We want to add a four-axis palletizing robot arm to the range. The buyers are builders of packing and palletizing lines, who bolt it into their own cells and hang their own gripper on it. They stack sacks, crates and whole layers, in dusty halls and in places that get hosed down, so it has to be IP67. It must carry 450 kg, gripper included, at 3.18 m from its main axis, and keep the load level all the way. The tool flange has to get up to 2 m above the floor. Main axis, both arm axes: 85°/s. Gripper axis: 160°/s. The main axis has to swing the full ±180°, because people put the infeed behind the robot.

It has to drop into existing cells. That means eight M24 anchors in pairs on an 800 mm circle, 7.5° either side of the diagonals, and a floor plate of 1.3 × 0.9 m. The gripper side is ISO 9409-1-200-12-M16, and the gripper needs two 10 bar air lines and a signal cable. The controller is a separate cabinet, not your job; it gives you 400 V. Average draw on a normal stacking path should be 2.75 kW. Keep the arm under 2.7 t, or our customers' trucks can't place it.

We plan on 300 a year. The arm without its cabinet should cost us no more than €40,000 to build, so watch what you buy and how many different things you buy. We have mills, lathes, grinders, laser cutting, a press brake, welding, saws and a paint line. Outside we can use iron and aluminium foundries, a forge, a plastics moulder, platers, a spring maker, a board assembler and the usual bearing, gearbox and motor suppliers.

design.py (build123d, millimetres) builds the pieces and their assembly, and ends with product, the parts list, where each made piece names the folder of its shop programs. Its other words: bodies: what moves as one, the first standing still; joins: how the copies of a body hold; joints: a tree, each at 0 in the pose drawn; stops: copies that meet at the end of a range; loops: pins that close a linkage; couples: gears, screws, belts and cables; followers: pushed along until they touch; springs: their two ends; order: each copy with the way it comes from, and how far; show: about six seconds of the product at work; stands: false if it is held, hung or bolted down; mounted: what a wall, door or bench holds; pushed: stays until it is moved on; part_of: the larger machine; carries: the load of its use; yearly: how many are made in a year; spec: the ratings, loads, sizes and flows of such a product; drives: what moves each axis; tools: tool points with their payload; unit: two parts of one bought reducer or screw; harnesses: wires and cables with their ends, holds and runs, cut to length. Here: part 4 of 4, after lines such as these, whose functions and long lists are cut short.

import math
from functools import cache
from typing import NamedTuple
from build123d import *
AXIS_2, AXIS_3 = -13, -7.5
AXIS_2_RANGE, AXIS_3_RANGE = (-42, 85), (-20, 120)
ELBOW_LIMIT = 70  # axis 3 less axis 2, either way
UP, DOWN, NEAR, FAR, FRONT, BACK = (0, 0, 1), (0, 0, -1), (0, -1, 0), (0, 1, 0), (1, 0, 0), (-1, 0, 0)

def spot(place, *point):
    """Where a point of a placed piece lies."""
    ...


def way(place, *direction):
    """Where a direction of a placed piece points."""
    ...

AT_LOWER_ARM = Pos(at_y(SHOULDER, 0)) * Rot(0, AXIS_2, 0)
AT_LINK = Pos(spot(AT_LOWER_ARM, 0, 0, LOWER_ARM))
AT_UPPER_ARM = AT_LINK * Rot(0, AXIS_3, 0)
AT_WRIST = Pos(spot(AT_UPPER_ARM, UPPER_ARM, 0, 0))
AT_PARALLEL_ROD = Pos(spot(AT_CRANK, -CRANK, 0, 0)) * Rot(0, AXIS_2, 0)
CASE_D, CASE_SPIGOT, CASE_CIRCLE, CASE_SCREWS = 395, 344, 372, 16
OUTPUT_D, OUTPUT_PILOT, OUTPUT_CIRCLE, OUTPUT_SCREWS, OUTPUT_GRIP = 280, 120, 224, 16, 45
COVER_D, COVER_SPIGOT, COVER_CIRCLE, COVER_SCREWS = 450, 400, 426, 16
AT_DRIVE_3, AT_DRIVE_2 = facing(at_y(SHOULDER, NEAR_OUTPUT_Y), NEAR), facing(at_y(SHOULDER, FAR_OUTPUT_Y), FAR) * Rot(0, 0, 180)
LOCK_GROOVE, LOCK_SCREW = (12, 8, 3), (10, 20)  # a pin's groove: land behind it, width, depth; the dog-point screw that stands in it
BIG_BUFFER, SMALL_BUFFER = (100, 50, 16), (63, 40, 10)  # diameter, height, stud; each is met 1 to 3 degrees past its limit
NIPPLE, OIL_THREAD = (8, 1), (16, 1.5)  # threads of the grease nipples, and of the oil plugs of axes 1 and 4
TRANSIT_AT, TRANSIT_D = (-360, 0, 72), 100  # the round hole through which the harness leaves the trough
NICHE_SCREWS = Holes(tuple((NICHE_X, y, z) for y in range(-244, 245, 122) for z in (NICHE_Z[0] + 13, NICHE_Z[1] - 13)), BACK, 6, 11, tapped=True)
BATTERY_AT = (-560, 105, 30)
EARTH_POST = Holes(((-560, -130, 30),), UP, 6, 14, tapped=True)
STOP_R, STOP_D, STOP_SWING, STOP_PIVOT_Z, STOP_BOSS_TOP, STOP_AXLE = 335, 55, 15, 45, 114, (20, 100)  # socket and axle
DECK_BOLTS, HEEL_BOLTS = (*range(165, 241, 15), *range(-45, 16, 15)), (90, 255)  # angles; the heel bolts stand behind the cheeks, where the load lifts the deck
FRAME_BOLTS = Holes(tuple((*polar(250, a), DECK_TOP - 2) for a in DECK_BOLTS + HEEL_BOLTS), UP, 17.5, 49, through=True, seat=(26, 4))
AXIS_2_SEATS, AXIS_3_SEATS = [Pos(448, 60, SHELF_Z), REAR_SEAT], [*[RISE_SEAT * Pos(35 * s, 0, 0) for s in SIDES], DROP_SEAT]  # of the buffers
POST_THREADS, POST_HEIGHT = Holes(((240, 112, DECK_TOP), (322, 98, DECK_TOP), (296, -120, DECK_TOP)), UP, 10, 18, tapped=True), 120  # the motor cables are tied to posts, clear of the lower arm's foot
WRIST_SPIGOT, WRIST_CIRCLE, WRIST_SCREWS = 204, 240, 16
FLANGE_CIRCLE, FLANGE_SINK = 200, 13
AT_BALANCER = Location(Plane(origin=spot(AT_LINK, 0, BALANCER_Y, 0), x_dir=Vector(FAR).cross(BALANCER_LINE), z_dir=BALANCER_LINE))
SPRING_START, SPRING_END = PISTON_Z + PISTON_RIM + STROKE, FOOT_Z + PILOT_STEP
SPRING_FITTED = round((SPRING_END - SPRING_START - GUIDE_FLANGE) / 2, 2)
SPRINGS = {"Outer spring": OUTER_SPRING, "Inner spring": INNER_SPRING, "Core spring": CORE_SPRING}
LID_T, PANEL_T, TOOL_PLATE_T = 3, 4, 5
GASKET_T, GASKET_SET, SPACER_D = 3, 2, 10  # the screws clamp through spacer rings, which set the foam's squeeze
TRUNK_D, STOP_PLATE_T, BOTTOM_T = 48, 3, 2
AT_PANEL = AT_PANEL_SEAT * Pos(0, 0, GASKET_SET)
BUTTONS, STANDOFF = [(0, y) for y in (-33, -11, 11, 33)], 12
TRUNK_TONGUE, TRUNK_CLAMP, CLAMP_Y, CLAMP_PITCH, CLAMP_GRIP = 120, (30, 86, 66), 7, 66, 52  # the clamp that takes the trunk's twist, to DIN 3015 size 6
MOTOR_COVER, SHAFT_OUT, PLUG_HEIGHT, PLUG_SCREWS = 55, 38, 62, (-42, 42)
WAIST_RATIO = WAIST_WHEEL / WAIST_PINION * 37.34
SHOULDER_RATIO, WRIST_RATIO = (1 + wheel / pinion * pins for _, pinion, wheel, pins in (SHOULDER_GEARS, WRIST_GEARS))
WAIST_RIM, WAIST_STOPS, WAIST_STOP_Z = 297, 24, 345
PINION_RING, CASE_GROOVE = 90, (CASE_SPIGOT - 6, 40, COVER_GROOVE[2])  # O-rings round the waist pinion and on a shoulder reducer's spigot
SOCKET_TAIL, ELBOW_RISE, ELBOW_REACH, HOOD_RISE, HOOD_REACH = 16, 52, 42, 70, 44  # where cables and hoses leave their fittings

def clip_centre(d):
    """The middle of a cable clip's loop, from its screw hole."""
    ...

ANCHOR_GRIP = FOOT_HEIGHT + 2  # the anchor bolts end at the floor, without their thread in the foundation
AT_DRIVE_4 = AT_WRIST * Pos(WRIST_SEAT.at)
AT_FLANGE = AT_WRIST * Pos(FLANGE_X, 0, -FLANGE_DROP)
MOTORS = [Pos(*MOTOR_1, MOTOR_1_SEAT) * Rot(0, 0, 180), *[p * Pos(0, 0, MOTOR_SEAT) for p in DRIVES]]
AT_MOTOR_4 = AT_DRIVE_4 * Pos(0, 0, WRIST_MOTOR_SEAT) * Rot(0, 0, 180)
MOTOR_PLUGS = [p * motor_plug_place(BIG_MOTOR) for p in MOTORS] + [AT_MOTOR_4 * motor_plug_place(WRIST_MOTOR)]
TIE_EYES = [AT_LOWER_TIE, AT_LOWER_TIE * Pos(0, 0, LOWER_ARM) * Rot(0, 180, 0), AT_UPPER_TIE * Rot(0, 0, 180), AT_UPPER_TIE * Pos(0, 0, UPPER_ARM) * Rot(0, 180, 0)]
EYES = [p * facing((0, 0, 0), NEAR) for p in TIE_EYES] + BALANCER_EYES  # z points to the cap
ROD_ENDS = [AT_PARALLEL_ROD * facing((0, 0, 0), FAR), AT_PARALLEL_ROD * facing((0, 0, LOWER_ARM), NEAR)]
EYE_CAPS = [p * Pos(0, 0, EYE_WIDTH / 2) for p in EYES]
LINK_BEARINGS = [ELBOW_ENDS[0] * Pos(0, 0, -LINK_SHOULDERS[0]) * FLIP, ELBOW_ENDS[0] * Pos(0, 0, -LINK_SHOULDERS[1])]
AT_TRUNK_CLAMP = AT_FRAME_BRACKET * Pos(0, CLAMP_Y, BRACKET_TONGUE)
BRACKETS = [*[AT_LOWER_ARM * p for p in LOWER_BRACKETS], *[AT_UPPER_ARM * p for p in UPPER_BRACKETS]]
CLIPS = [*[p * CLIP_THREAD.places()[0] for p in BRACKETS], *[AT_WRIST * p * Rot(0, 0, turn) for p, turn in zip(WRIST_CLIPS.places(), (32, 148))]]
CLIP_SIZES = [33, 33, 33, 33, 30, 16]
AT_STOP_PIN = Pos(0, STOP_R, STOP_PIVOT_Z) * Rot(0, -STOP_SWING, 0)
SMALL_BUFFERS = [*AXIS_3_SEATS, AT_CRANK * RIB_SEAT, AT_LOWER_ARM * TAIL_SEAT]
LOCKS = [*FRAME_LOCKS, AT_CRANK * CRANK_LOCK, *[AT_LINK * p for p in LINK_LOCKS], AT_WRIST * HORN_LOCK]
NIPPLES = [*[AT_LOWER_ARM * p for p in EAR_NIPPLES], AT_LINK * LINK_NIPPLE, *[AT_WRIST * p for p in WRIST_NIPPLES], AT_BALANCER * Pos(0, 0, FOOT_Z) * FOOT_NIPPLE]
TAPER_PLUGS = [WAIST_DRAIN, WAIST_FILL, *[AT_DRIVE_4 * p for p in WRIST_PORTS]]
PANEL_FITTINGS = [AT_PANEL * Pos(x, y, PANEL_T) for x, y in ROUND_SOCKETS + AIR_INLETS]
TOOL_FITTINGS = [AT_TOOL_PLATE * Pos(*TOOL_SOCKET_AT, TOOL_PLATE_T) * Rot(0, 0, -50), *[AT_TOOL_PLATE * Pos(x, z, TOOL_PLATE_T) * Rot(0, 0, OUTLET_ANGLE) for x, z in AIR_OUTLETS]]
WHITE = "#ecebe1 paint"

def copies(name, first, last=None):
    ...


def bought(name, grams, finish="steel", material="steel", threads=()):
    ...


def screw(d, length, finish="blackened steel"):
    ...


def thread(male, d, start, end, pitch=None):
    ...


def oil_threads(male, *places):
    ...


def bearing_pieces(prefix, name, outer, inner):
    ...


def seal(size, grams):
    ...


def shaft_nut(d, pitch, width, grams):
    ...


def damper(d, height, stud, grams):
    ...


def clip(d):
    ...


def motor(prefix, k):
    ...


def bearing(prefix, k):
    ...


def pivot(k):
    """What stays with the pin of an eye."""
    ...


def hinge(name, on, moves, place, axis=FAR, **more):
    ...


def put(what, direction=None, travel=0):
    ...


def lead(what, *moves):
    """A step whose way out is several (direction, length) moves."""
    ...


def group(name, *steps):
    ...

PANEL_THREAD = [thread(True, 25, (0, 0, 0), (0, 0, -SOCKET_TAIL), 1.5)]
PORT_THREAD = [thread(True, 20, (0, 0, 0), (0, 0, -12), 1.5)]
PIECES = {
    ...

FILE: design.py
    **bearing_pieces("Link end", "taper roller bearing 30310, 50 x 110 x 29.25", 430, 820),
    **bearing_pieces("Wrist", "taper roller bearing 30210, 50 x 90 x 21.75", 178, 362),
    **bearing_pieces("Eye", "sealed double-row cylindrical roller bearing NNF 5010, 50 x 80 x 40", 310, 450),
    **bearing_pieces("Rod", "sealed spherical roller bearing 24013, 65 x 100 x 35", 380, 570),
    # The inner seals of elbow, link and wrist face away from their bearings: grease from the nipple crosses the rollers, lifts the lip and comes out there.
    "Elbow inner seal": seal("90 x 110 x 8", 45),
    "Elbow outer seal": seal("100 x 125 x 12", 85),
    "Link seal": seal("82 x 110 x 12", 80),
    "Wrist seal": seal("60 x 80 x 8", 30),
    "Wiper": bought("rod wiper seal 60 x 74 x 7, steel case", 25, "black rubber", "rubber NBR"),
    "Lug nut": shaft_nut(70, 2, 12, 240), "Crank nut": shaft_nut(65, 2, 12, 200), "Link nut": shaft_nut(50, 1.5, 11, 140),
    "Sleeve nut": shaft_nut(65, 2, 12, 200), "Wrist nut": shaft_nut(50, 1.5, 11, 140), "Tip nut": shaft_nut(40, 1.5, 9, 85),
    "Face O-ring": {"bought": "ORING 138x2.5"},
    "Wrist O-ring": {"bought": "ORING 118x2.5"},
    "Waist O-ring": {"bought": f"ORING {PINION_RING}x2.5"},
    "Case O-ring": {"bought": f"ORING {CASE_GROOVE[0]}x4"},
    "Flange O-ring": {"bought": "ORING 394x4"},
    "Cross pin": bought("spring pin ISO 8752 12 x 65", 35, WHITE),
    "Oil plug": bought("screw plug M20x1.5 with captive seal, hexagon socket 10", 42, "zinc steel", threads=PORT_THREAD),
    "Drain coupling": bought("oil drain quick coupling M20x1.5 with seal and dust cap", 160, "#141a2e plastic", threads=PORT_THREAD),
    "Large damper": damper(*BIG_BUFFER, 650),
    "Damper": damper(*SMALL_BUFFER, 210),
    "Taper plug": bought("taper screw plug DIN 906 M16x1.5", 13, "zinc steel", threads=oil_threads(True, Location())),
    "Expansion vessel": bought("gear oil expansion vessel 0.2 l, M16x1.5 with sealing ring, IP67 membrane breather", 170, WHITE, "aluminium", oil_threads(True, Location())),
    "Grease nipple": bought("grease nipple DIN 71412 A, taper thread M8x1", 4, "zinc steel", threads=[thread(True, NIPPLE[0], (0, 0, 1), (0, 0, -5), NIPPLE[1])]),
    "Lock screw": bought("dog-point set screw DIN 915 M10x20", 9, "zinc steel", threads=[thread(True, LOCK_SCREW[0], (0, 0, LOCK_SCREW[1]), (0, 0, 5))]),
    "Dowel": bought("hardened dowel pin 12 x 30", 26, "ground steel"),
    "Stop axle": bought("hardened dowel pin 20 m6 x 100, with extractor thread", 240, "ground steel"),
    "Cable transit": bought("split press seal 100 x 40, EPDM between stainless plates, bored for 13 cables and 2 hoses, IP68", 620, "black rubber", "rubber EPDM"),
    "Power socket": bought("modular heavy-duty bulkhead socket, size 24 B, 9 contacts of 70 A, 12 of 16 A, earth terminals on its frame, 830 V, with flange gasket, IP67", 380, "grey paint", "aluminium"),
    "Round socket": bought("M23 panel socket, 12 contacts, M25x1.5 with sealing ring, IP67", 70, "nickel", "brass", PANEL_THREAD),
    "Signal socket": bought("M23 panel socket, 17 contacts, keyed 20 degrees off, M25x1.5 with sealing ring, IP67", 72, "nickel", "brass", PANEL_THREAD),
    "Tool socket": bought("angled tool socket, 12 contacts, M25x1.5, IP67", 260, "#2b2b2e plastic", "PA6-GF30", PANEL_THREAD),
    "Air inlet": bought("bulkhead hose fitting 16 mm, M25x1.5 with sealing ring", 110, "brass", "brass", PANEL_THREAD),
    "Air elbow": bought("bulkhead elbow hose fitting 16 mm, M25x1.5", 260, "brass", "brass", PANEL_THREAD),
    "Panel nut": bought("counter nut for M25x1.5 bulkhead fittings", 9, "nickel", "brass", [thread(False, 25, (0, 0, 0), (0, 0, -3.5), 1.5)]),
    "Brake button": bought("push button for boards with bush M12x0.75, 24 V 2 A", 5, "black plastic", "PA6", [thread(True, 12, (0, 0, STANDOFF - PANEL_T), (0, 0, STANDOFF + 5), 0.75)]),
    "Button boot": bought("push button sealing cap, silicone moulded over a brass nut M12x0.75, IP67", 3, "black rubber", "silicone", [thread(False, 12, (0, 0, 0), (0, 0, 5.5), 0.75)]),
    "Battery": bought("lithium backup battery pack 10.8 V, three A cells, with protection and leads", 90, "blue plastic", "ABS"),
    "Trunk clamp": bought(f"two-screw block clamp DIN 3015 size 6, with a rubber insert for a bundle of {TRUNK_D}", 90, "black plastic", "PA6"),
    "Arm clip": clip(CLIP_SIZES[0]),
    "Tool clip": clip(CLIP_SIZES[4]),
    "Motor clip": clip(CLIP_SIZES[5]),
    "Tie post": bought(f"hexagon spacer 17 x {POST_HEIGHT}, steel, M10 stud and M6 thread", 172, "zinc steel", threads=[thread(True, 10, (0, 0, 0), (0, 0, -14)), thread(False, 6, (0, 0, POST_HEIGHT), (0, 0, POST_HEIGHT - 14))]),
    "Standoff": bought(f"self-clinching standoff M4 x {STANDOFF}, blind thread, steel", 3, "zinc steel", threads=[thread(False, 4, (0, 0, STANDOFF), (0, 0, 5.5))]),
    "Gasket spacer": bought(f"spacer ring 6.4 x {SPACER_D} x {GASKET_SET}", 0.7, "zinc steel"),
    "Earth washer": bought("serrated lock washer DIN 6798 A 6.4", 0.35, "zinc steel"),
    "Jack plug": {"bought": "ISO4026 M12x16", "finish": "zinc steel"},

    # Screws from M10 up are class 12.9, tightened to torque. End and lock screws of pins, elbow nuts, piston, balancer eyes, plugs and bracket screws take thread-locking compound.
    # The screws of the power socket and the button guard go through the sealed plate, and take thread sealant.
    "Anchor bolt": {**bought("foundation screw M24, hexagon socket, 8.8", 560, "blackened steel", threads=[thread(True, 24, (0, 0, -80), (0, 0, -ANCHOR_GRIP))]), "hosted": True},
    "Anchor washer": {"bought": "ISO7089 M24", "finish": "blackened steel"},
    "Weight bolt": screw(20, 90, WHITE), "Frame bolt": screw(16, 80, WHITE), "Base bolt": screw(16, 70), "Output bolt": screw(16, 70, "zinc steel"),
    "Tool flange bolt": screw(12, 60, "zinc steel"), "Case bolt": screw(12, 50), "Lug bolt": screw(16, 140, WHITE), "Motor screw": screw(12, 35, WHITE),
    "Tail screw": screw(10, 50), "Wrist case bolt": screw(10, 45), "Flange screw": screw(10, 30, WHITE), "Cap screw": screw(10, 25, "zinc steel"),
    "Lower bracket screw": screw(8, 45, "zinc steel"), "Upper bracket screw": screw(8, 40, "zinc steel"), "Frame bracket screw": screw(8, 35, "zinc steel"),
    "Front bracket screw": screw(8, 25, "zinc steel"), "Wrist motor screw": screw(8, 30, "zinc steel"), "Tool plate screw": screw(8, 16, "zinc steel"),
    "Tail flange screw": screw(8, 25, WHITE), "Clamp screw": screw(6, 60, "zinc steel"), "Link cap screw": screw(6, 20, WHITE), "Guard screw": screw(5, 25, "zinc steel"),
    "Plate screw": screw(6, 14, "zinc steel"), "Lid screw": screw(6, 12, "zinc steel"), "Clip screw": screw(6, 12, "zinc steel"), "Earth screw": screw(6, 12, "zinc steel"),
    "Small screw": screw(5, 12), "Plug screw": screw(4, 16, "zinc steel"), "Socket screw": screw(4, 10, "zinc steel"), "Board screw": screw(4, 6, "zinc steel"), "Battery screw": screw(4, 10, "zinc steel"),
}

BODIES = {
    "base": ["Base-1"],
    "stop pin": ["Stop pin-1"],
    "frame": ["Frame-1", "Waist reducer output-1", "Waist O-ring-1", *copies("Frame bolt", 1, len(FRAME_BOLTS.spots)), "Cable tube-1", *copies("Small screw", 5, 7), "Stop lug-1", *copies("Lug bolt", 1, 4),
              *copies("Large damper", 1, 2), *copies("Damper", 1, 3), *copies("Lock screw", 1, 2), "Taper plug-2", "Expansion vessel-1",
              *copies("Shoulder reducer case", 1, 2), *copies("Shoulder reducer seal", 1, 2), *copies("Case bolt", 1, 2 * CASE_SCREWS), *copies("Motor flange", 1, 2),
              *copies("Case O-ring", 1, 2), *copies("Flange O-ring", 1, 2), *copies("Flange screw", 1, 2 * COVER_SCREWS), *copies("Oil plug", 1, 4), *copies("Drain coupling", 1, 2),
              *[part for k in (1, 2, 3) for part in motor("Motor", k)[:-1]], *copies("Face O-ring", 1, 3), *copies("Motor screw", 1, 12), *copies("Motor plug", 1, 3), *copies("Plug screw", 1, 6),
              "Rod pin-1", *pivot(1), "Balancer pin-1", *pivot(6), "Trunk bracket-1", *copies("Frame bracket screw", 1, 2), "Trunk clamp-1", *copies("Clamp screw", 1, 2), *copies("Tie post", 1, 3)],
    "lower arm": ["Lower arm-1", "Shoulder reducer output-1", "Face O-ring-4", *copies("Output bolt", 1, OUTPUT_SCREWS), "Foot bearing outer ring-1", *copies("Elbow inner seal", 1, 2),
                  *copies("Elbow bearing outer ring", 1, 2), *copies("Elbow outer seal", 1, 2), *copies("Cable bracket", 1, 2), *copies("Lower bracket screw", 1, 4), *copies("Arm clip", 1, 2), *copies("Clip screw", 1, 2),
                  "Dowel-1", "Damper-5", *copies("Grease nipple", 1, 2)],
    "crank": ["Crank-1", "Shoulder reducer output-2", "Face O-ring-5", *copies("Output bolt", OUTPUT_SCREWS + 1, 2 * OUTPUT_SCREWS), "Foot bearing inner ring-1", "Counterweight-1",
              *copies("Weight bolt", 1, 4), "Crank pin-1", "Rod bearing inner ring-1", "Crank nut-1", "Lock screw-3", "Dowel-2", *copies("Dowel", 4, 5), "Damper-4"],
    "parallel rod": ["Parallel rod-1", "Rod bearing outer ring-1", *copies("Eye bearing outer ring", 7, 8)],
    "upper arm": ["Upper arm-1", "Link shaft-1", "Balancer shaft-1", *copies("Elbow bearing inner ring", 1, 2), "Elbow nut-1", "Elbow sleeve-1", "Sleeve nut-1", *pivot(5),
                  "Link bearing inner ring-1", "Link end bearing inner ring-1", "Link nut-1",
                  "Tail pin-1", "Tail sleeve-1", "Tail screw-1", *copies("Eye bearing inner ring", 7, 8), *copies("Wrist shaft", 1, 2), *copies("Wrist bearing inner ring", 1, 2), *copies("Wrist nut", 1, 2),
                  *copies("Cable bracket", 3, 4), *copies("Upper bracket screw", 1, 2), *copies("Front bracket screw", 1, 2), *copies("Arm clip", 3, 4), *copies("Clip screw", 3, 4),
                  *copies("Lug nut", 1, 2), *copies("Tip nut", 1, 2), *copies("Tail flange screw", 1, 4)],
    "link": ["Link-1", "Link seal-1", "Link bearing outer ring-1", "Link end bearing outer ring-1", "Link cap-1", *copies("Link cap screw", 1, 3),
             "Rod pin-2", *pivot(2), "Rod pin-3", *pivot(3), *copies("Lock screw", 4, 5), "Grease nipple-3"],
    "lower tie": ["Lower tie tube-1", *copies("Rod eye", 1, 2), *copies("Cross pin", 1, 2), *copies("Eye bearing outer ring", 1, 2)],
    "upper tie": ["Upper tie tube-1", *copies("Rod eye", 3, 4), *copies("Cross pin", 3, 4), *copies("Eye bearing outer ring", 3, 4)],
    "wrist": ["Wrist housing-1", *copies("Wrist seal", 1, 2), *copies("Wrist bearing outer ring", 1, 2), *copies("Wrist cap", 1, 2), "Horn pin-1", "Horn spacer-1", *pivot(4), "Wrist reducer case-1",
              *copies("Wrist case bolt", 1, WRIST_SCREWS), *motor("Wrist motor", 1)[:-1], "Wrist O-ring-1", *copies("Wrist motor screw", 1, 4), "Motor plug-4", *copies("Plug screw", 7, 8),
              "Tool plate-1", *copies("Tool plate screw", 1, 2), "Tool socket-1", *copies("Air elbow", 1, 2), *copies("Panel nut", 5, 7), "Tool clip-1", "Motor clip-1", *copies("Clip screw", 5, 6),
              "Lock screw-6", *copies("Grease nipple", 4, 5), *copies("Taper plug", 3, 4)],
    "flange": ["Tool flange-1", "Wrist reducer output-1", *copies("Tool flange bolt", 1, 12), "Dowel-3"],
    "barrel": ["Barrel-1", "Barrel head-1", *copies("Jack plug", 1, 2), "Barrel foot-1", "Guide bush-1", "Wiper-1", "Grease nipple-6", "Balancer eye-1", "Eye bearing outer ring-5", *[copy for name in SPRINGS for copy in copies(name, 1, 2)]],
    "drawbar": ["Drawbar-1", "Piston-1", "Wear ring-1", "Balancer eye-2", "Eye bearing outer ring-6"],
    "spring guide": ["Spring guide-1"],
    "rotor 1": ["Motor rotor-1", "Waist pinion-1"],
    "rotor 2": ["Motor rotor-2", "Shoulder pinion-1"],
    "rotor 3": ["Motor rotor-3", "Shoulder pinion-2"],
    "rotor 4": ["Wrist motor rotor-1", "Wrist pinion-1"],
}

EYE_HOLDERS = [*copies("Rod eye", 1, 4), *copies("Balancer eye", 1, 2), *["Parallel rod-1"] * 2]
PRESSED = [
    ("Cable transit-1", "Base-1"), ("Stop axle-1", "Base-1"), ("Rod pin-1", "Frame-1"), ("Balancer pin-1", "Frame-1"), ("Rod pin-2", "Link-1"), ("Rod pin-3", "Link-1"),
    ("Crank pin-1", "Crank-1"), ("Link shaft-1", "Upper arm-1"), ("Balancer shaft-1", "Upper arm-1"),
    ("Rod bearing outer ring-1", "Parallel rod-1"), ("Rod bearing inner ring-1", "Crank pin-1"), ("Wear ring-1", "Piston-1"),
    *zip(copies("Dowel", 1, 5), [*copies("Shoulder reducer output", 1, 2), "Wrist reducer output-1", "Crank-1", "Crank-1"]),
    *[pair for name in ("Link", "Link end") for pair in zip(bearing(name, 1), ("Link-1", "Link shaft-1"))], ("Link seal-1", "Link-1"), ("Link cap-1", "Link-1"),
    ("Elbow bearing inner ring-1", "Link shaft-1"), ("Elbow bearing inner ring-2", "Balancer shaft-1"), ("Guide bush-1", "Barrel foot-1"), ("Wiper-1", "Barrel foot-1"),
    *[(f"{name}-{k}", holder) for k in (1, 2) for name, holder in (
        ("Elbow inner seal", "Lower arm-1"), ("Elbow outer seal", "Lower arm-1"), ("Elbow bearing outer ring", "Lower arm-1"),
        ("Wrist shaft", "Upper arm-1"), ("Wrist seal", "Wrist housing-1"), ("Wrist bearing outer ring", "Wrist housing-1"), ("Wrist cap", "Wrist housing-1"), ("Wrist bearing inner ring", f"Wrist shaft-{k}"))],
    *zip(copies("Eye bearing outer ring", 1, 8), EYE_HOLDERS), *zip(copies("Cross pin", 1, 4), EYE_HOLDERS),
    *[(standoff, "Socket plate-1") for standoff in copies("Standoff", 1, 4)], *[BODIES[f"rotor {k}"] for k in (1, 2, 3, 4)],  # standoffs are clinched, and the keyed pinions are warmed and shrunk on
]
JOINS = [
    *[[a, b, "press"] for a, b in PRESSED],
    *[[eye, tube, "glue"] for eye, tube in zip(EYE_HOLDERS, ["Lower tie tube-1"] * 2 + ["Upper tie tube-1"] * 2)],  # retaining compound takes up the play; the cross pin carries
    ["Foot bearing inner ring-1", "Crank-1", "glue"],
    ["Barrel foot-1", "Barrel-1", "weld"], ["Barrel head-1", "Barrel-1", "weld"],  # MAG; the balancer is exchanged as a closed unit
    *[[button, "Brake board-1", "solder"] for button in copies("Brake button", 1, 4)],
]

DOWN_BALANCER, UP_BALANCER = way(AT_BALANCER, *UP), way(AT_BALANCER, *DOWN)
JOINTS = [
    hinge("axis 1", "base", "frame", Pos(0, 0, WAIST_STOP_Z), UP, range=[-180, 180]),
    hinge("stop pin", "base", "stop pin", AT_STOP_PIN, range=[0, 2 * STOP_SWING], holds_by="load"),
    # The controller also keeps axis 3 within ELBOW_LIMIT of axis 2, so each runs its whole range only with the other set as under "after"
    hinge("axis 2", "frame", "lower arm", AT_DRIVE_2, range=[a - AXIS_2 for a in AXIS_2_RANGE], after={"axis 3": 20 - AXIS_3}),
    hinge("axis 3", "frame", "crank", AT_DRIVE_3, range=[a - AXIS_3 for a in AXIS_3_RANGE], after={"axis 2": AXIS_3_RANGE[1] - ELBOW_LIMIT - AXIS_2}),
    hinge("elbow", "lower arm", "upper arm", AT_LINK),
    hinge("crank pin", "crank", "parallel rod", AT_PARALLEL_ROD),
    hinge("link pivot", "upper arm", "link", LINK_BEARINGS[0]),
    hinge("lower tie pin", "frame", "lower tie", EYES[0]),
    hinge("upper tie pin", "link", "upper tie", EYES[2]),
    hinge("wrist pivot", "upper arm", "wrist", AT_WRIST),
    hinge("axis 4", "wrist", "flange", AT_DRIVE_4, UP, range=[-300, 300]),
    hinge("balancer pivot", "upper arm", "barrel", EYES[4]),
    {"name": "stroke", "type": "slide", "on": "barrel", "moves": "drawbar", "at": spot(AT_BALANCER, 0, 0, SPRING_END), "axis": DOWN_BALANCER},
    {"name": "guide travel", "type": "slide", "on": "drawbar", "moves": "spring guide", "at": spot(AT_BALANCER, 0, 0, (SPRING_START + SPRING_END) / 2), "axis": UP_BALANCER},
    *[hinge(f"motor {k}", body, f"rotor {k}", place, axis) for k, body, place, axis in ((1, "frame", MOTORS[0], UP), (2, "frame", MOTORS[1], FAR), (3, "frame", MOTORS[2], FAR), (4, "wrist", AT_MOTOR_4, UP))],
]


def motor_steps(prefix, k, pinion, seal_ring, screws, out, axis):
    inward = tuple(-v for v in out)
    return [group(f"motor {axis}", put(motor(prefix, k)), put(pinion, inward, 60), put(seal_ring, inward, 120)), put(f"@motor {axis}", out, 500), put(screws, out, 300)]


def screwed_in(name, places, *numbers):
    return [put(f"{name}-{k}", way(places[k - 1], *UP), 45) for k in numbers]


def shoulder_steps(k, out):
    inward, nth = tuple(-v for v in out), lambda name, n: copies(name, (k - 1) * n + 1, k * n)
    return [group(f"reducer {k + 1}", put([f"Shoulder reducer {part}-{k}" for part in ("case", "output", "seal")]), put(f"Face O-ring-{k + 3}", inward, 30), put(f"Case O-ring-{k}", inward, 60),
                  put(f"Dowel-{k}", inward, 30)),
            put(f"@reducer {k + 1}", out, 300), put(nth("Case bolt", CASE_SCREWS), out, 200),
            lead(nth("Output bolt", OUTPUT_SCREWS), (inward, (115, 185)[k - 1]), ((1, 0, -0.45), 450)),
            group(f"motor flange {k + 1}", put(f"Motor flange-{k}"), put(f"Flange O-ring-{k}", inward, 30), put([*nth("Oil plug", 2), f"Drain coupling-{k}"], out, 60)),
            put(f"@motor flange {k + 1}", out, 200), put(nth("Flange screw", COVER_SCREWS), out, 100),
            *motor_steps("Motor", k + 1, f"Shoulder pinion-{k}", f"Face O-ring-{k + 1}", copies("Motor screw", 4 * k + 1, 4 * k + 4), out, k + 1)]


def bracket_group(k, clip_copy):
    up = way(BRACKETS[k - 1], *UP)
    return group(f"clamp {k}", put(f"Cable bracket-{k}"), put(clip_copy, up, 80), put(f"Clip screw-{k}", up, 80))


def tie_group(name, tube, first, *more):
    ends = [(k, way(TIE_EYES[k - 1], *DOWN), way(EYES[k - 1], *UP)) for k in (first, first + 1)]
    return group(name, put(tube), *[step for k, end, side in ends for step in (put(f"Rod eye-{k}", end, 100), put(f"Cross pin-{k}", side, 80), put(bearing("Eye", k), side, 70))], *more)


def cap_steps(k):
    return [put(f"Eye cap-{k}", way(EYE_CAPS[k - 1], *UP), 30), put(f"Cap screw-{k}", way(EYE_CAPS[k - 1], *UP), 40)]


DOWN_ARM, OUT_OF_ARCH, ALONG_UPPER = way(AT_LOWER_ARM, *DOWN), way(AT_LOWER_ARM, *FRONT), way(AT_UPPER_ARM * Rot(0, 10, 0), *FRONT)
PLATE_SCREWS = len(NICHE_SCREWS.spots)
ORDER = [
    put("Base-1"), put("Stop pin-1", way(AT_STOP_PIN, *UP), 150), put("Stop axle-1", FAR, 120), put("Stop plate-1", way(AT_STOP_PIN, *UP), 260), put(copies("Small screw", 1, 4), UP, 30),
    put(["Waist reducer case-1", "Waist reducer output-1"], UP, 100), put(copies("Base bolt", 1, 16), DOWN, 260), put("Waist O-ring-1", UP, 30),  # on a stand
    put("Bottom plate-1", DOWN, 30), put(copies("Small screw", 8, 13), DOWN, 30), put(copies("Anchor washer", 1, 8), UP, 100), put(copies("Anchor bolt", 1, 8), UP, 200),
    group("frame", put("Frame-1"), put("Stop lug-1", DOWN, 30), put(copies("Lug bolt", 1, 4), DOWN, 150), put("Rod pin-1", NEAR, 100), put("Balancer pin-1", FAR, 120), *screwed_in("Lock screw", LOCKS, 1, 2),
          put("Trunk bracket-1", UP, 600), put(copies("Frame bracket screw", 1, 2), NEAR, 45), put(copies("Tie post", 1, 3), UP, 40)),
    put("@frame", UP, 150), put(copies("Frame bolt", 1, len(DECK_BOLTS)), UP, 100), lead(copies("Frame bolt", len(DECK_BOLTS) + 1, len(FRAME_BOLTS.spots)), (UP, 100), (BACK, 400)),
    put("Cable tube-1", UP, 320), put(copies("Small screw", 5, 7), UP, 30),
    *screwed_in("Taper plug", TAPER_PLUGS, 1, 2), *screwed_in("Damper", SMALL_BUFFERS, 1, 2, 3), *screwed_in("Large damper", AXIS_2_SEATS, 1),

    group("crank", put("Crank-1"), put("Crank pin-1", FAR, 120), *screwed_in("Lock screw", LOCKS, 3), *screwed_in("Damper", SMALL_BUFFERS, 4), put(bearing("Foot", 1), FAR, 80)),
    group("lower arm", put("Lower arm-1"), *screwed_in("Damper", SMALL_BUFFERS, 5), *screwed_in("Grease nipple", NIPPLES, 1, 2), put("@crank", NEAR, 200)),
    put("@lower arm", UP, 700), *shoulder_steps(1, FAR), *shoulder_steps(2, NEAR), *screwed_in("Large damper", AXIS_2_SEATS, 2),

    put("Upper arm-1", UP, 300),
    *[step for k, shaft, backing, out in ((1, "Link shaft-1", ["Elbow nut-1"], NEAR), (2, "Balancer shaft-1", ["Elbow sleeve-1", "Sleeve nut-1"], FAR)) for step in (
        put(f"Elbow inner seal-{k}", out, 80), put(shaft, out, 160), lead(f"Lug nut-{k}", (out, -20), ((1, 0, -0.3), 250)),
        put(bearing("Elbow", k), out, 220), *[put(copy, out, 200) for copy in backing], put(f"Elbow outer seal-{k}", out, 200))],
    group("parallel rod", put("Parallel rod-1"), put(bearing("Rod", 1), FAR, 90), put(bearing("Eye", 7), FAR, 70), put(bearing("Eye", 8), NEAR, 70)),
    {**put("@parallel rod", FAR, 100), "turn": {"at": spot(AT_PARALLEL_ROD, 0, 0, 0), "axis": FAR, "angle": -12}},
    put("Crank nut-1", FAR, 50), put("Tail pin-1", FAR, 190), put(copies("Tail flange screw", 1, 4), FAR, 40), put("Tail sleeve-1", NEAR, 100), put("Tail screw-1", NEAR, 120),
    *motor_steps("Motor", 1, "Waist pinion-1", "Face O-ring-1", copies("Motor screw", 1, 4), UP, 1), put("Expansion vessel-1", UP, 30),
    put(copies("Dowel", 4, 5), FAR, 30), lead("Counterweight-1", (FAR, 18), (BACK, 400)), put(copies("Weight bolt", 1, 4), NEAR, 120),

    group("wrist", put("Wrist housing-1"), *screwed_in("Grease nipple", NIPPLES, 4, 5)), put("@wrist", FRONT, 250),
    *[step for k, out in ((1, NEAR), (2, FAR)) for step in (
        put(f"Wrist seal-{k}", out, 120), put(f"Wrist shaft-{k}", out, 180), lead(f"Tip nut-{k}", (out, -20), (UP, 150)),
        put(bearing("Wrist", k), out, 100), put(f"Wrist nut-{k}", out, 80), put(f"Wrist cap-{k}", out, 40))],
    put(["Wrist reducer case-1", "Wrist reducer output-1"], DOWN, 120), put(copies("Wrist case bolt", 1, WRIST_SCREWS), DOWN, 120),
    *screwed_in("Taper plug", TAPER_PLUGS, 3, 4), put("Dowel-3", DOWN, 60), put("Tool flange-1", DOWN, 80), put(copies("Tool flange bolt", 1, 12), DOWN, 100),
    group("tool plate", put("Tool plate-1"), put("Tool socket-1", NEAR, 40), put("Air elbow-2", NEAR, 100), put("Air elbow-1", NEAR, 100), put(copies("Panel nut", 5, 7), FAR, 30)),
    put("@tool plate", FRONT, 250), put(copies("Tool plate screw", 1, 2), FAR, 40),
    *motor_steps("Wrist motor", 1, "Wrist pinion-1", "Wrist O-ring-1", copies("Wrist motor screw", 1, 4), UP, 4),

    group("link", put("Link-1"), put(bearing("Link", 1), FAR, 70), put("Link seal-1", FAR, 40), put("Rod pin-2", NEAR, 100), put("Rod pin-3", FAR, 100),
          *screwed_in("Lock screw", LOCKS, 4, 5), *screwed_in("Grease nipple", NIPPLES, 3)),
    put("@link", NEAR, 220), put(bearing("Link end", 1), NEAR, 90), put("Link nut-1", NEAR, 60), put("Link cap-1", NEAR, 40), put(copies("Link cap screw", 1, 3), NEAR, 40),
    tie_group("upper tie", "Upper tie tube-1", 3, put("Horn spacer-1", FAR, 30)),  # it goes on the link's pin above the horn, and is swung down beside it
    {**lead("@upper tie", (FAR, 52), (UP, 300)), "turn": {"at": spot(EYES[2], 0, 0, 0), "axis": FAR, "angle": -10}},
    put("Horn pin-1", FAR, 140), *screwed_in("Lock screw", LOCKS, 6), *cap_steps(3), *cap_steps(4),
    tie_group("lower tie", "Lower tie tube-1", 1), put("@lower tie", NEAR, 100), *cap_steps(1), *cap_steps(2),

    # A guarded press holds the springs down while the piston is screwed on, and keeps it 150 away from the head's weld;
    # the balancer is hung with the lower arm upright and its jack screws in
    group("piston", put("Piston-1"), put("Wear ring-1", DOWN_BALANCER, 70)),
    group("balancer", put("Barrel-1"), put("Barrel foot-1", DOWN_BALANCER, 50), put("Guide bush-1", UP_BALANCER, 860), put("Wiper-1", DOWN_BALANCER, 30), put("Drawbar-1", DOWN_BALANCER, 850),
          *[put(name, UP_BALANCER, 860) for name in ("Outer spring-1", "Inner spring-1", "Core spring-1", "Spring guide-1", "Outer spring-2", "Inner spring-2", "Core spring-2", "@piston", "Barrel head-1")],
          put("Balancer eye-1", UP_BALANCER, 60), put("Balancer eye-2", DOWN_BALANCER, 60), put(bearing("Eye", 5), FAR, 70), put(bearing("Eye", 6), FAR, 70), *screwed_in("Grease nipple", NIPPLES, 6)),

    group("brake board", put("Brake board-1"), put(copies("Brake button", 1, 4), BACK, 20)),
    group("socket plate", put("Socket plate-1"), put(copies("Standoff", 1, 4), BACK, 20), put(["Power socket-1", "Round socket-1", "Signal socket-1", *copies("Air inlet", 1, 2)], BACK, 40),
          put(copies("Socket screw", 1, 4), BACK, 40), put(copies("Panel nut", 1, 4), FRONT, 30), put("@brake board", FRONT, 40), put(copies("Board screw", 1, 4), FRONT, 30),
          put(copies("Button boot", 1, 4), BACK, 30), put("Button guard-1", BACK, 30), put(copies("Guard screw", 1, 2), BACK, 40)),
    group("earth screw", put("Earth screw-1"), put("Earth washer-1", DOWN, 20)), put("@earth screw", UP, 220),
    put(["Measuring board-1", "Battery-1"], UP, 220), put([*copies("Board screw", 5, 8), *copies("Battery screw", 1, 2)], UP, 220),
    put("Plate gasket-1", BACK, 120), put(copies("Gasket spacer", 1, PLATE_SCREWS), BACK, 120), put("@socket plate", BACK, 150), put(copies("Plate screw", 1, PLATE_SCREWS), BACK, 100),

    # The harness is drawn in from the trough. The arms' four clamps are shut round it outside, go in with it, and are screwed from outside.
    lead("Cable transit-1", (BACK, 110), (UP, 200)), lead("Trunk clamp-1", (way(AT_TRUNK_CLAMP, *BACK), 100), (BACK, 190), (NEAR, 700)),
    lead(copies("Clamp screw", 1, 2), (way(AT_TRUNK_CLAMP, *UP), 76), (BACK, 150), (DOWN, 125), (BACK, 120), (NEAR, 700)),
    *[bracket_group(k, f"Arm clip-{k}") for k in (1, 2, 3, 4)],
    lead("@clamp 2", (NEAR, 35), (DOWN_ARM, 920), (OUT_OF_ARCH, 450)), lead("@clamp 1", (NEAR, 35), (DOWN_ARM, 460), (OUT_OF_ARCH, 450)), put(copies("Lower bracket screw", 1, 4), FAR, 55),
    lead("@clamp 3", (FAR, 25), (way(AT_UPPER_ARM, *BACK), 255), (way(AT_UPPER_ARM, *DOWN), 215), (way(AT_UPPER_ARM, *FRONT), 250)),
    lead("@clamp 4", (FAR, 24.5), (ALONG_UPPER, 160), (UP, 250)), put([*copies("Upper bracket screw", 1, 2), *copies("Front bracket screw", 1, 2)], NEAR, 70),
    put(["Tool clip-1", "Motor clip-1"], DOWN, 60), put(copies("Clip screw", 5, 6), DOWN, 60),
    *screwed_in("Motor plug", MOTOR_PLUGS, 1, 2, 3, 4), *[put(copies("Plug screw", 2 * k + 1, 2 * k + 2), way(p, *UP), 60) for k, p in enumerate(MOTOR_PLUGS)],
    put("@balancer", FAR, 150), *cap_steps(5), *cap_steps(6), put(copies("Jack plug", 1, 2), UP_BALANCER, 30),
    put("Lid gasket-1", UP, 40), put(copies("Gasket spacer", PLATE_SCREWS + 1, PLATE_SCREWS + 10), UP, 40), put("Trough lid-1", UP, 40), put(copies("Lid screw", 1, 10), UP, 40),
]

# ---------------------------------------------------------------- Wiring
# The controller's cabinet is left out; its stop button and contactors cut all four drives and the brakes' release line. Its rails end at the socket plate:
#   3 x 400 V from four drives, at 2 N m/A: 18 A, 50 A peak (axes 1 to 3) and 7 A, 19 A peak (axis 4): power socket, one screened cable to each motor
#   24 V, 3.5 A release line, which the stop cuts: power socket, brake board, one cable to each brake and thermistor
#   24 V, 3.5 A for the four release buttons, which stays live after a stop: power socket, brake board
#   24 V, 0.4 A for measuring: round socket, measuring board, one screened cable to each resolver; without it the battery keeps the turn counts, also through a run-down from full speed
#   24 V, 2 A and ten signals for the tool: signal socket to the tool socket; two air lines, 10 bar
AXES, BRAKE_OHMS = (1, 2, 3, 4), 28
LINK_NETS = ["+24V", "GND", "TX+", "TX-", "RX+", "RX-"]
BRAKE_SUPPLY_NETS = ["+24VB", "RELEASE", "0VB", "PTC0", "PTC4"]
CORE_COLOURS = ["white", "brown", "green", "yellow", "grey", "pink", "blue", "red", "black", "violet", "orange", "tan"]


def resolver_nets(axis):
    return [f"EXC{(axis + 1) // 2}", "GND", f"SIN{axis}", "GND", f"COS{axis}", "GND"]


def brake_nets(axis):
    return [f"BRK{axis}", "0VB", f"PTC{axis - 1}", f"PTC{axis}"]


def cable(kind, start, end, nets, amps, first=(1, 1), colours=CORE_COLOURS):
    return {"kind": kind, "from": start, "to": end, "cores": [[net, str(first[0] + k), str(first[1] + k), colours[k], 0 if net == "PE" else amps] for k, net in enumerate(nets)]}


def outlet(on, by, place, at, out, **more):
    return {"on": on, "by": by, "at": spot(place, *at), "out": way(place, *out), **more}


def tail(on, by, place, **more):
    return outlet(on, by, place, (0, 0, -SOCKET_TAIL), DOWN, **more)


def on_wrist(*points):
    return [spot(AT_WRIST, *p) for p in points]


CLIP_COPIES = {"foot": "Arm clip-1", "below elbow": "Arm clip-2", "above elbow": "Arm clip-3", "tip": "Arm clip-4", "near wrist": "Tool clip-1", "far wrist": "Motor clip-1"}
POST_TIES = [p * Rot(0, 0, turn) for p, turn in zip(POST_THREADS.places(POST_HEIGHT - 12), (-96, 72, 100))]
TORSION = "robot cable for 360 degrees of twist a metre"
HARNESSES = [
    {"name": "Manipulator", "after": "Plate screw-1",
     "ends": {
         "power": tail("Power socket-1", "heavy-duty 24", AT_PANEL * Pos(0, 0, PANEL_T), drawn="Power socket-1", amps=70, fitted_in_place=True),
         "signals": tail("Signal socket-1", "M23 17", PANEL_FITTINGS[1], drawn="Signal socket-1", fitted_in_place=True),
         "earth": outlet("Earth screw-1", "ring M6", EARTH_POST.places()[0], (0, 0, 0), FAR, row=UP),
         "brake supply": {"board": "Brake board-1", "ref": "J1"},
         "tool": outlet("Tool socket-1", "M23 12", TOOL_FITTINGS[0], (0, -HOOD_REACH, HOOD_RISE), NEAR, drawn="Tool socket-1", fitted_in_place=True),
         **{f"inlet {k}": tail(f"Air inlet-{k}", "fitting", PANEL_FITTINGS[k + 1]) for k in (1, 2)},
         **{f"outlet {k}": outlet(f"Air elbow-{k}", "fitting", TOOL_FITTINGS[k], (ELBOW_REACH, 0, ELBOW_RISE), FRONT) for k in (1, 2)},
         **{f"{name} {k}": {"board": board, "ref": f"J{k + 1}", "keyed": "numbered sleeves"} for k in AXES for name, board in (("resolver", "Measuring board-1"), ("brake", "Brake board-1"))},
         **{f"motor {k}": outlet(cover, "heavy-duty 14", MOTOR_PLUGS[k - 1], (0, 0, PLUG_HEIGHT), UP, drawn=f"Motor plug-{k}", after=f"Motor plug-{k}", amps=70, mm2=6, keyed="numbered sleeves")
            for k, cover in zip(AXES, [*copies("Motor cover", 1, 3), "Wrist motor cover-1"])}},
     "holds": {
         "base": {"by": "Cable transit-1", "at": TRANSIT_AT, "along": FRONT, "after": "Cable transit-1"},
         "frame": {"by": "Trunk clamp-1", "at": spot(AT_TRUNK_CLAMP, 0, 0, TRUNK_CLAMP[2] / 2), "along": way(AT_TRUNK_CLAMP, *FRONT), "after": "Trunk clamp-1"},
         **{name: {"by": copy, "at": spot(place, *clip_centre(d)), "along": way(place, *FRONT), "after": copy} for (name, copy), place, d in zip(CLIP_COPIES.items(), CLIPS, CLIP_SIZES)},
         **{f"post {k}": {"tie": f"Tie post-{k}", "at": spot(place, 0, 20.5, 0), "along": way(place, *FRONT)} for k, place in enumerate(POST_TIES, 1)},
         "resolvers": {"at": (-505, 125, 105), "along": (-0.2, 1, 0.1)},
         "brakes": {"at": (-515, -140, 105), "along": (-0.6, -0.8, 0)},
         "tool fork": {"at": spot(AT_WRIST, 320, -190, -135), "along": (0.85, -0.05, 0.5)}},

     "runs": [
         *[{"via": [end, length, "base"], "cover": "ties"} for end, length in (("power", 290), ("resolvers", 220), ("brakes", 235))],
         ["signals", 320, "base"], ["inlet 1", 325, "base"], ["inlet 2", 315, "base"],
         ["power", 190, "earth"], ["power", 265, (-575, -80, 160), "brake supply"],
         *[["resolvers", length, f"resolver {k}"] for k, length in zip(AXES, (160, 160, 165, 175))],
         *[["brakes", length, f"brake {k}"] for k, length in zip(AXES, (150, 145, 145, 150))],
         # Untied and greased, the trunk hangs in one wide bend, so that its whole length takes the twist: 180 degrees a metre, half of what its cables are made for.
         ["base", 1000, (-230, 0, 58), (-90, 0, 42), (15, 0, 120), (15, 0, 250), (-20, 0, 450), "frame"],
         {"via": ["frame", 173, (230, 38, 568), "post 1", 750, (256, 205, 540), (200, 340, 520), (40, 445, 580), (-95, 435, 670), "motor 1"], "cover": "white sleeve"},
         {"via": ["frame", 205, (250, 34, 570), "post 2", 575, (315, 205, 535), (300, 360, 480), (300, 500, 540), "motor 2"], "cover": "white sleeve"},
         {"via": ["frame", 205, (240, -28, 570), "post 3", 670, (290, -310, 530), (290, -470, 470), (300, -610, 540), "motor 3"], "cover": "white sleeve"},
         {"via": ["frame", 748, (290, -10, 720), (325, -10, 920), "foot", 470, "below elbow", 890, spot(AT_LINK, -10, 0, -60), spot(AT_UPPER_ARM, 80, 0, 160), "above elbow", 812, spot(AT_UPPER_ARM, 540, -25, 205), "tip"], "cover": "ties"},
         {"via": ["tip", 530, *on_wrist((-110, -18, -30), (-60, -25, -170), (20, -55, -215)), "near wrist", 255, "tool fork"], "cover": "ties"},
         {"via": ["tip", 515, *on_wrist((-115, 22, -30), (-75, 28, -160), (20, 55, -210)), "far wrist"], "cover": "yellow spiral"},
         {"via": ["far wrist", 505, *on_wrist((210, 190, -170), (265, 245, -80), (288, 232, 30)), "motor 4"], "cover": "sleeve"},
         ["tool fork", 270, "tool"], ["tool fork", 220, "outlet 1"], ["tool fork", 198, "outlet 2"]],
     "wires": [["PE", "power.22", "earth.1", "6 mm2 green-yellow"]],
     "cables": [
         *[cable(f"4x{mm2} screened {TORSION}", "power", f"motor {k}", [f"U{k}", f"V{k}", f"W{k}", "PE"], amps, (4 * k - 3, 1), ["brown", "black", "grey", "green-yellow"])
           for k, mm2, amps in zip(AXES, (6, 6, 6, 1.5), (18, 18, 18, 7))],
         *[cable(f"6x0.25 screened {TORSION}, twisted pairs", f"resolver {k}", f"motor {k}", resolver_nets(k), 0.05, (1, 5)) for k in AXES],
         *[cable(f"4x0.5 {TORSION}", f"brake {k}", f"motor {k}", brake_nets(k), 0.9, (1, 11)) for k in AXES],
         cable("5x0.75 cable", "power", "brake supply", BRAKE_SUPPLY_NETS, 3.5, (17, 1)),
         cable(f"12x0.5 {TORSION}", "signals", "tool", ["+24VT", "0VT", *[f"IO{k}" for k in range(1, 11)]], 2),
         *[{"kind": "blue PU hose, torsion-rated for robots", "d": 16, "from": f"inlet {k}", "to": f"outlet {k}"} for k in (1, 2)]]},
    {"name": "Measuring link", "after": "Plate screw-1",
     "ends": {"socket": tail("Round socket-1", "M23 12", PANEL_FITTINGS[0], drawn="Round socket-1"), "board": {"board": "Measuring board-1", "ref": "J1"}},
     "runs": [["socket", 115, "board"]],
     "cables": [cable("6x0.25 screened cable, twisted pairs", "socket", "board", LINK_NETS, 0.4)]},
    {"name": "Battery lead", "after": "Battery screw-2",
     "ends": {"pack": outlet("Battery-1", "lead", Pos(BATTERY_AT), (28, 0, 14), FRONT), "board": {"board": "Measuring board-1", "ref": "J6"}},
     "runs": [["pack", 120, (-480, 140, 65), "board"]],
     "wires": [["VBAT", "pack.1", "board.1", "AWG24 red", 0.0001], ["GND", "pack.2", "board.2", "AWG24 black", 0.0001]]},
]


def pose(axis_1, axis_2, axis_3, axis_4, seconds):
    return {"move": {"axis 1": axis_1, "axis 2": axis_2 - AXIS_2, "axis 3": axis_3 - AXIS_3, "axis 4": axis_4}, "seconds": seconds}


def spring_seat(z):
    return spot(AT_BALANCER, 0, 0, z)


product = {
    "name": "Four-axis palletizing robot, 450 kg, 3.18 m",
    "yearly": 300,
    "pieces": PIECES,
    "bodies": BODIES,
    "joins": JOINS,
    "joints": JOINTS,
    "loops": [{"between": pair, "at": spot(place, 0, 0, 0), "axis": FAR} for pair, place in (
        (["parallel rod", "upper arm"], ROD_ENDS[1]), (["lower tie", "link"], EYES[1]), (["upper tie", "wrist"], EYES[3]), (["drawbar", "frame"], EYES[5]))],
    "couples": [
        {"follows": "motor 1", "drive": "axis 1", "ratio": WAIST_RATIO, "between": ["Waist pinion-1", "Waist reducer output-1"], "unit": True},
        {"follows": "motor 2", "drive": "axis 2", "ratio": SHOULDER_RATIO, "between": ["Shoulder pinion-1", "Shoulder reducer output-1"], "unit": True},
        {"follows": "motor 3", "drive": "axis 3", "ratio": SHOULDER_RATIO, "between": ["Shoulder pinion-2", "Shoulder reducer output-2"], "unit": True},
        {"follows": "motor 4", "drive": "axis 4", "ratio": WRIST_RATIO, "between": ["Wrist pinion-1", "Wrist reducer output-1"], "unit": True},
        {"follows": "guide travel", "drive": "stroke", "ratio": 0.5, "between": ["Spring guide-1", "Outer spring-2"]},  # no gear: between two like spring packs the guide floats half as far as the piston
    ],
    "followers": [{"joint": "stop pin", "between": ["Stop pin-1", "Stop lug-1"], "pushed": True}],
    "stops": [{"joint": "stop pin", "at": at, "between": ["Stop pin-1", "Base-1"]} for at in (0, 2 * STOP_SWING)],
    "springs": [spring for name, (*_, step) in SPRINGS.items() for spring in (
        {"copy": f"{name}-1", "from": ["barrel", spring_seat(SPRING_END - step)], "to": ["spring guide", spring_seat(SPRING_END - SPRING_FITTED + step)]},
        {"copy": f"{name}-2", "from": ["spring guide", spring_seat(SPRING_START + SPRING_FITTED - step)], "to": ["drawbar", spring_seat(SPRING_START + step)]})],
    # Through the parallelograms, weight and payload ask at most 13300 N m of axis 2, of which the balancer leaves 5550 at worst
    # (4700 r.m.s. over a pick and its empty return, with acceleration), and 5550 N m of axis 3 with its counterweight. The brakes of both hold 12200 N m.
    "drives": [  # motor torque x ratio x 0.85, or the reducer's rating where that is less
        {"joint": "axis 1", "by": ["Motor stator-1", "Motor rotor-1"], "rated": 4900, "peak": 12250, "speed": 85, "brake": True},
        {"joint": "axis 2", "by": ["Motor stator-2", "Motor rotor-2"], "rated": 6200, "peak": 17300, "speed": 85, "brake": True},
        {"joint": "axis 3", "by": ["Motor stator-3", "Motor rotor-3"], "rated": 6200, "peak": 17300, "speed": 85, "brake": True},
        {"joint": "axis 4", "by": ["Wrist motor stator-1", "Wrist motor rotor-1"], "rated": 1490, "peak": 4000, "speed": 160, "brake": True},
    ],
    "tools": [{"on": "Tool flange-1", "at": spot(AT_FLANGE, 0, 0, 0), "payload_kg": 450}],
    "carries": [{"on": ["Tool flange-1"], "newtons": 4415}],
    "harnesses": HARNESSES,
    "order": ORDER,
    "show": [pose(0, 25, 55, 0, 1.4), pose(0, 8, 15, 0, 0.9), pose(-100, 40, 10, 180, 1.6), pose(-100, 62, 48, 180, 1), pose(-100, 40, 10, 180, 0.8), pose(0, AXIS_2, AXIS_3, 0, 1.6)],
    "stands": False,
    "mounted": ["Base-1"],
    "part_of": "palletizing cell with its foundation plate",
    "spec": {"grams": 2310000, "volts": 400, "watts": 2750, "ip": 67, "mates": [["Tool flange-1", f"PCD {FLANGE_CIRCLE}"]], "loads": [{"on": "Tool flange-1", "newtons": 4415, "way": DOWN}],
             "flows": [{"of": "air", "bar": 10, "in": spot(PANEL_FITTINGS[k + 1], 0, 0, 15), "out": spot(TOOL_FITTINGS[k], 0, 0, 3 - SOCKET_TAIL), "bore": 7.5} for k in (1, 2)]},
}
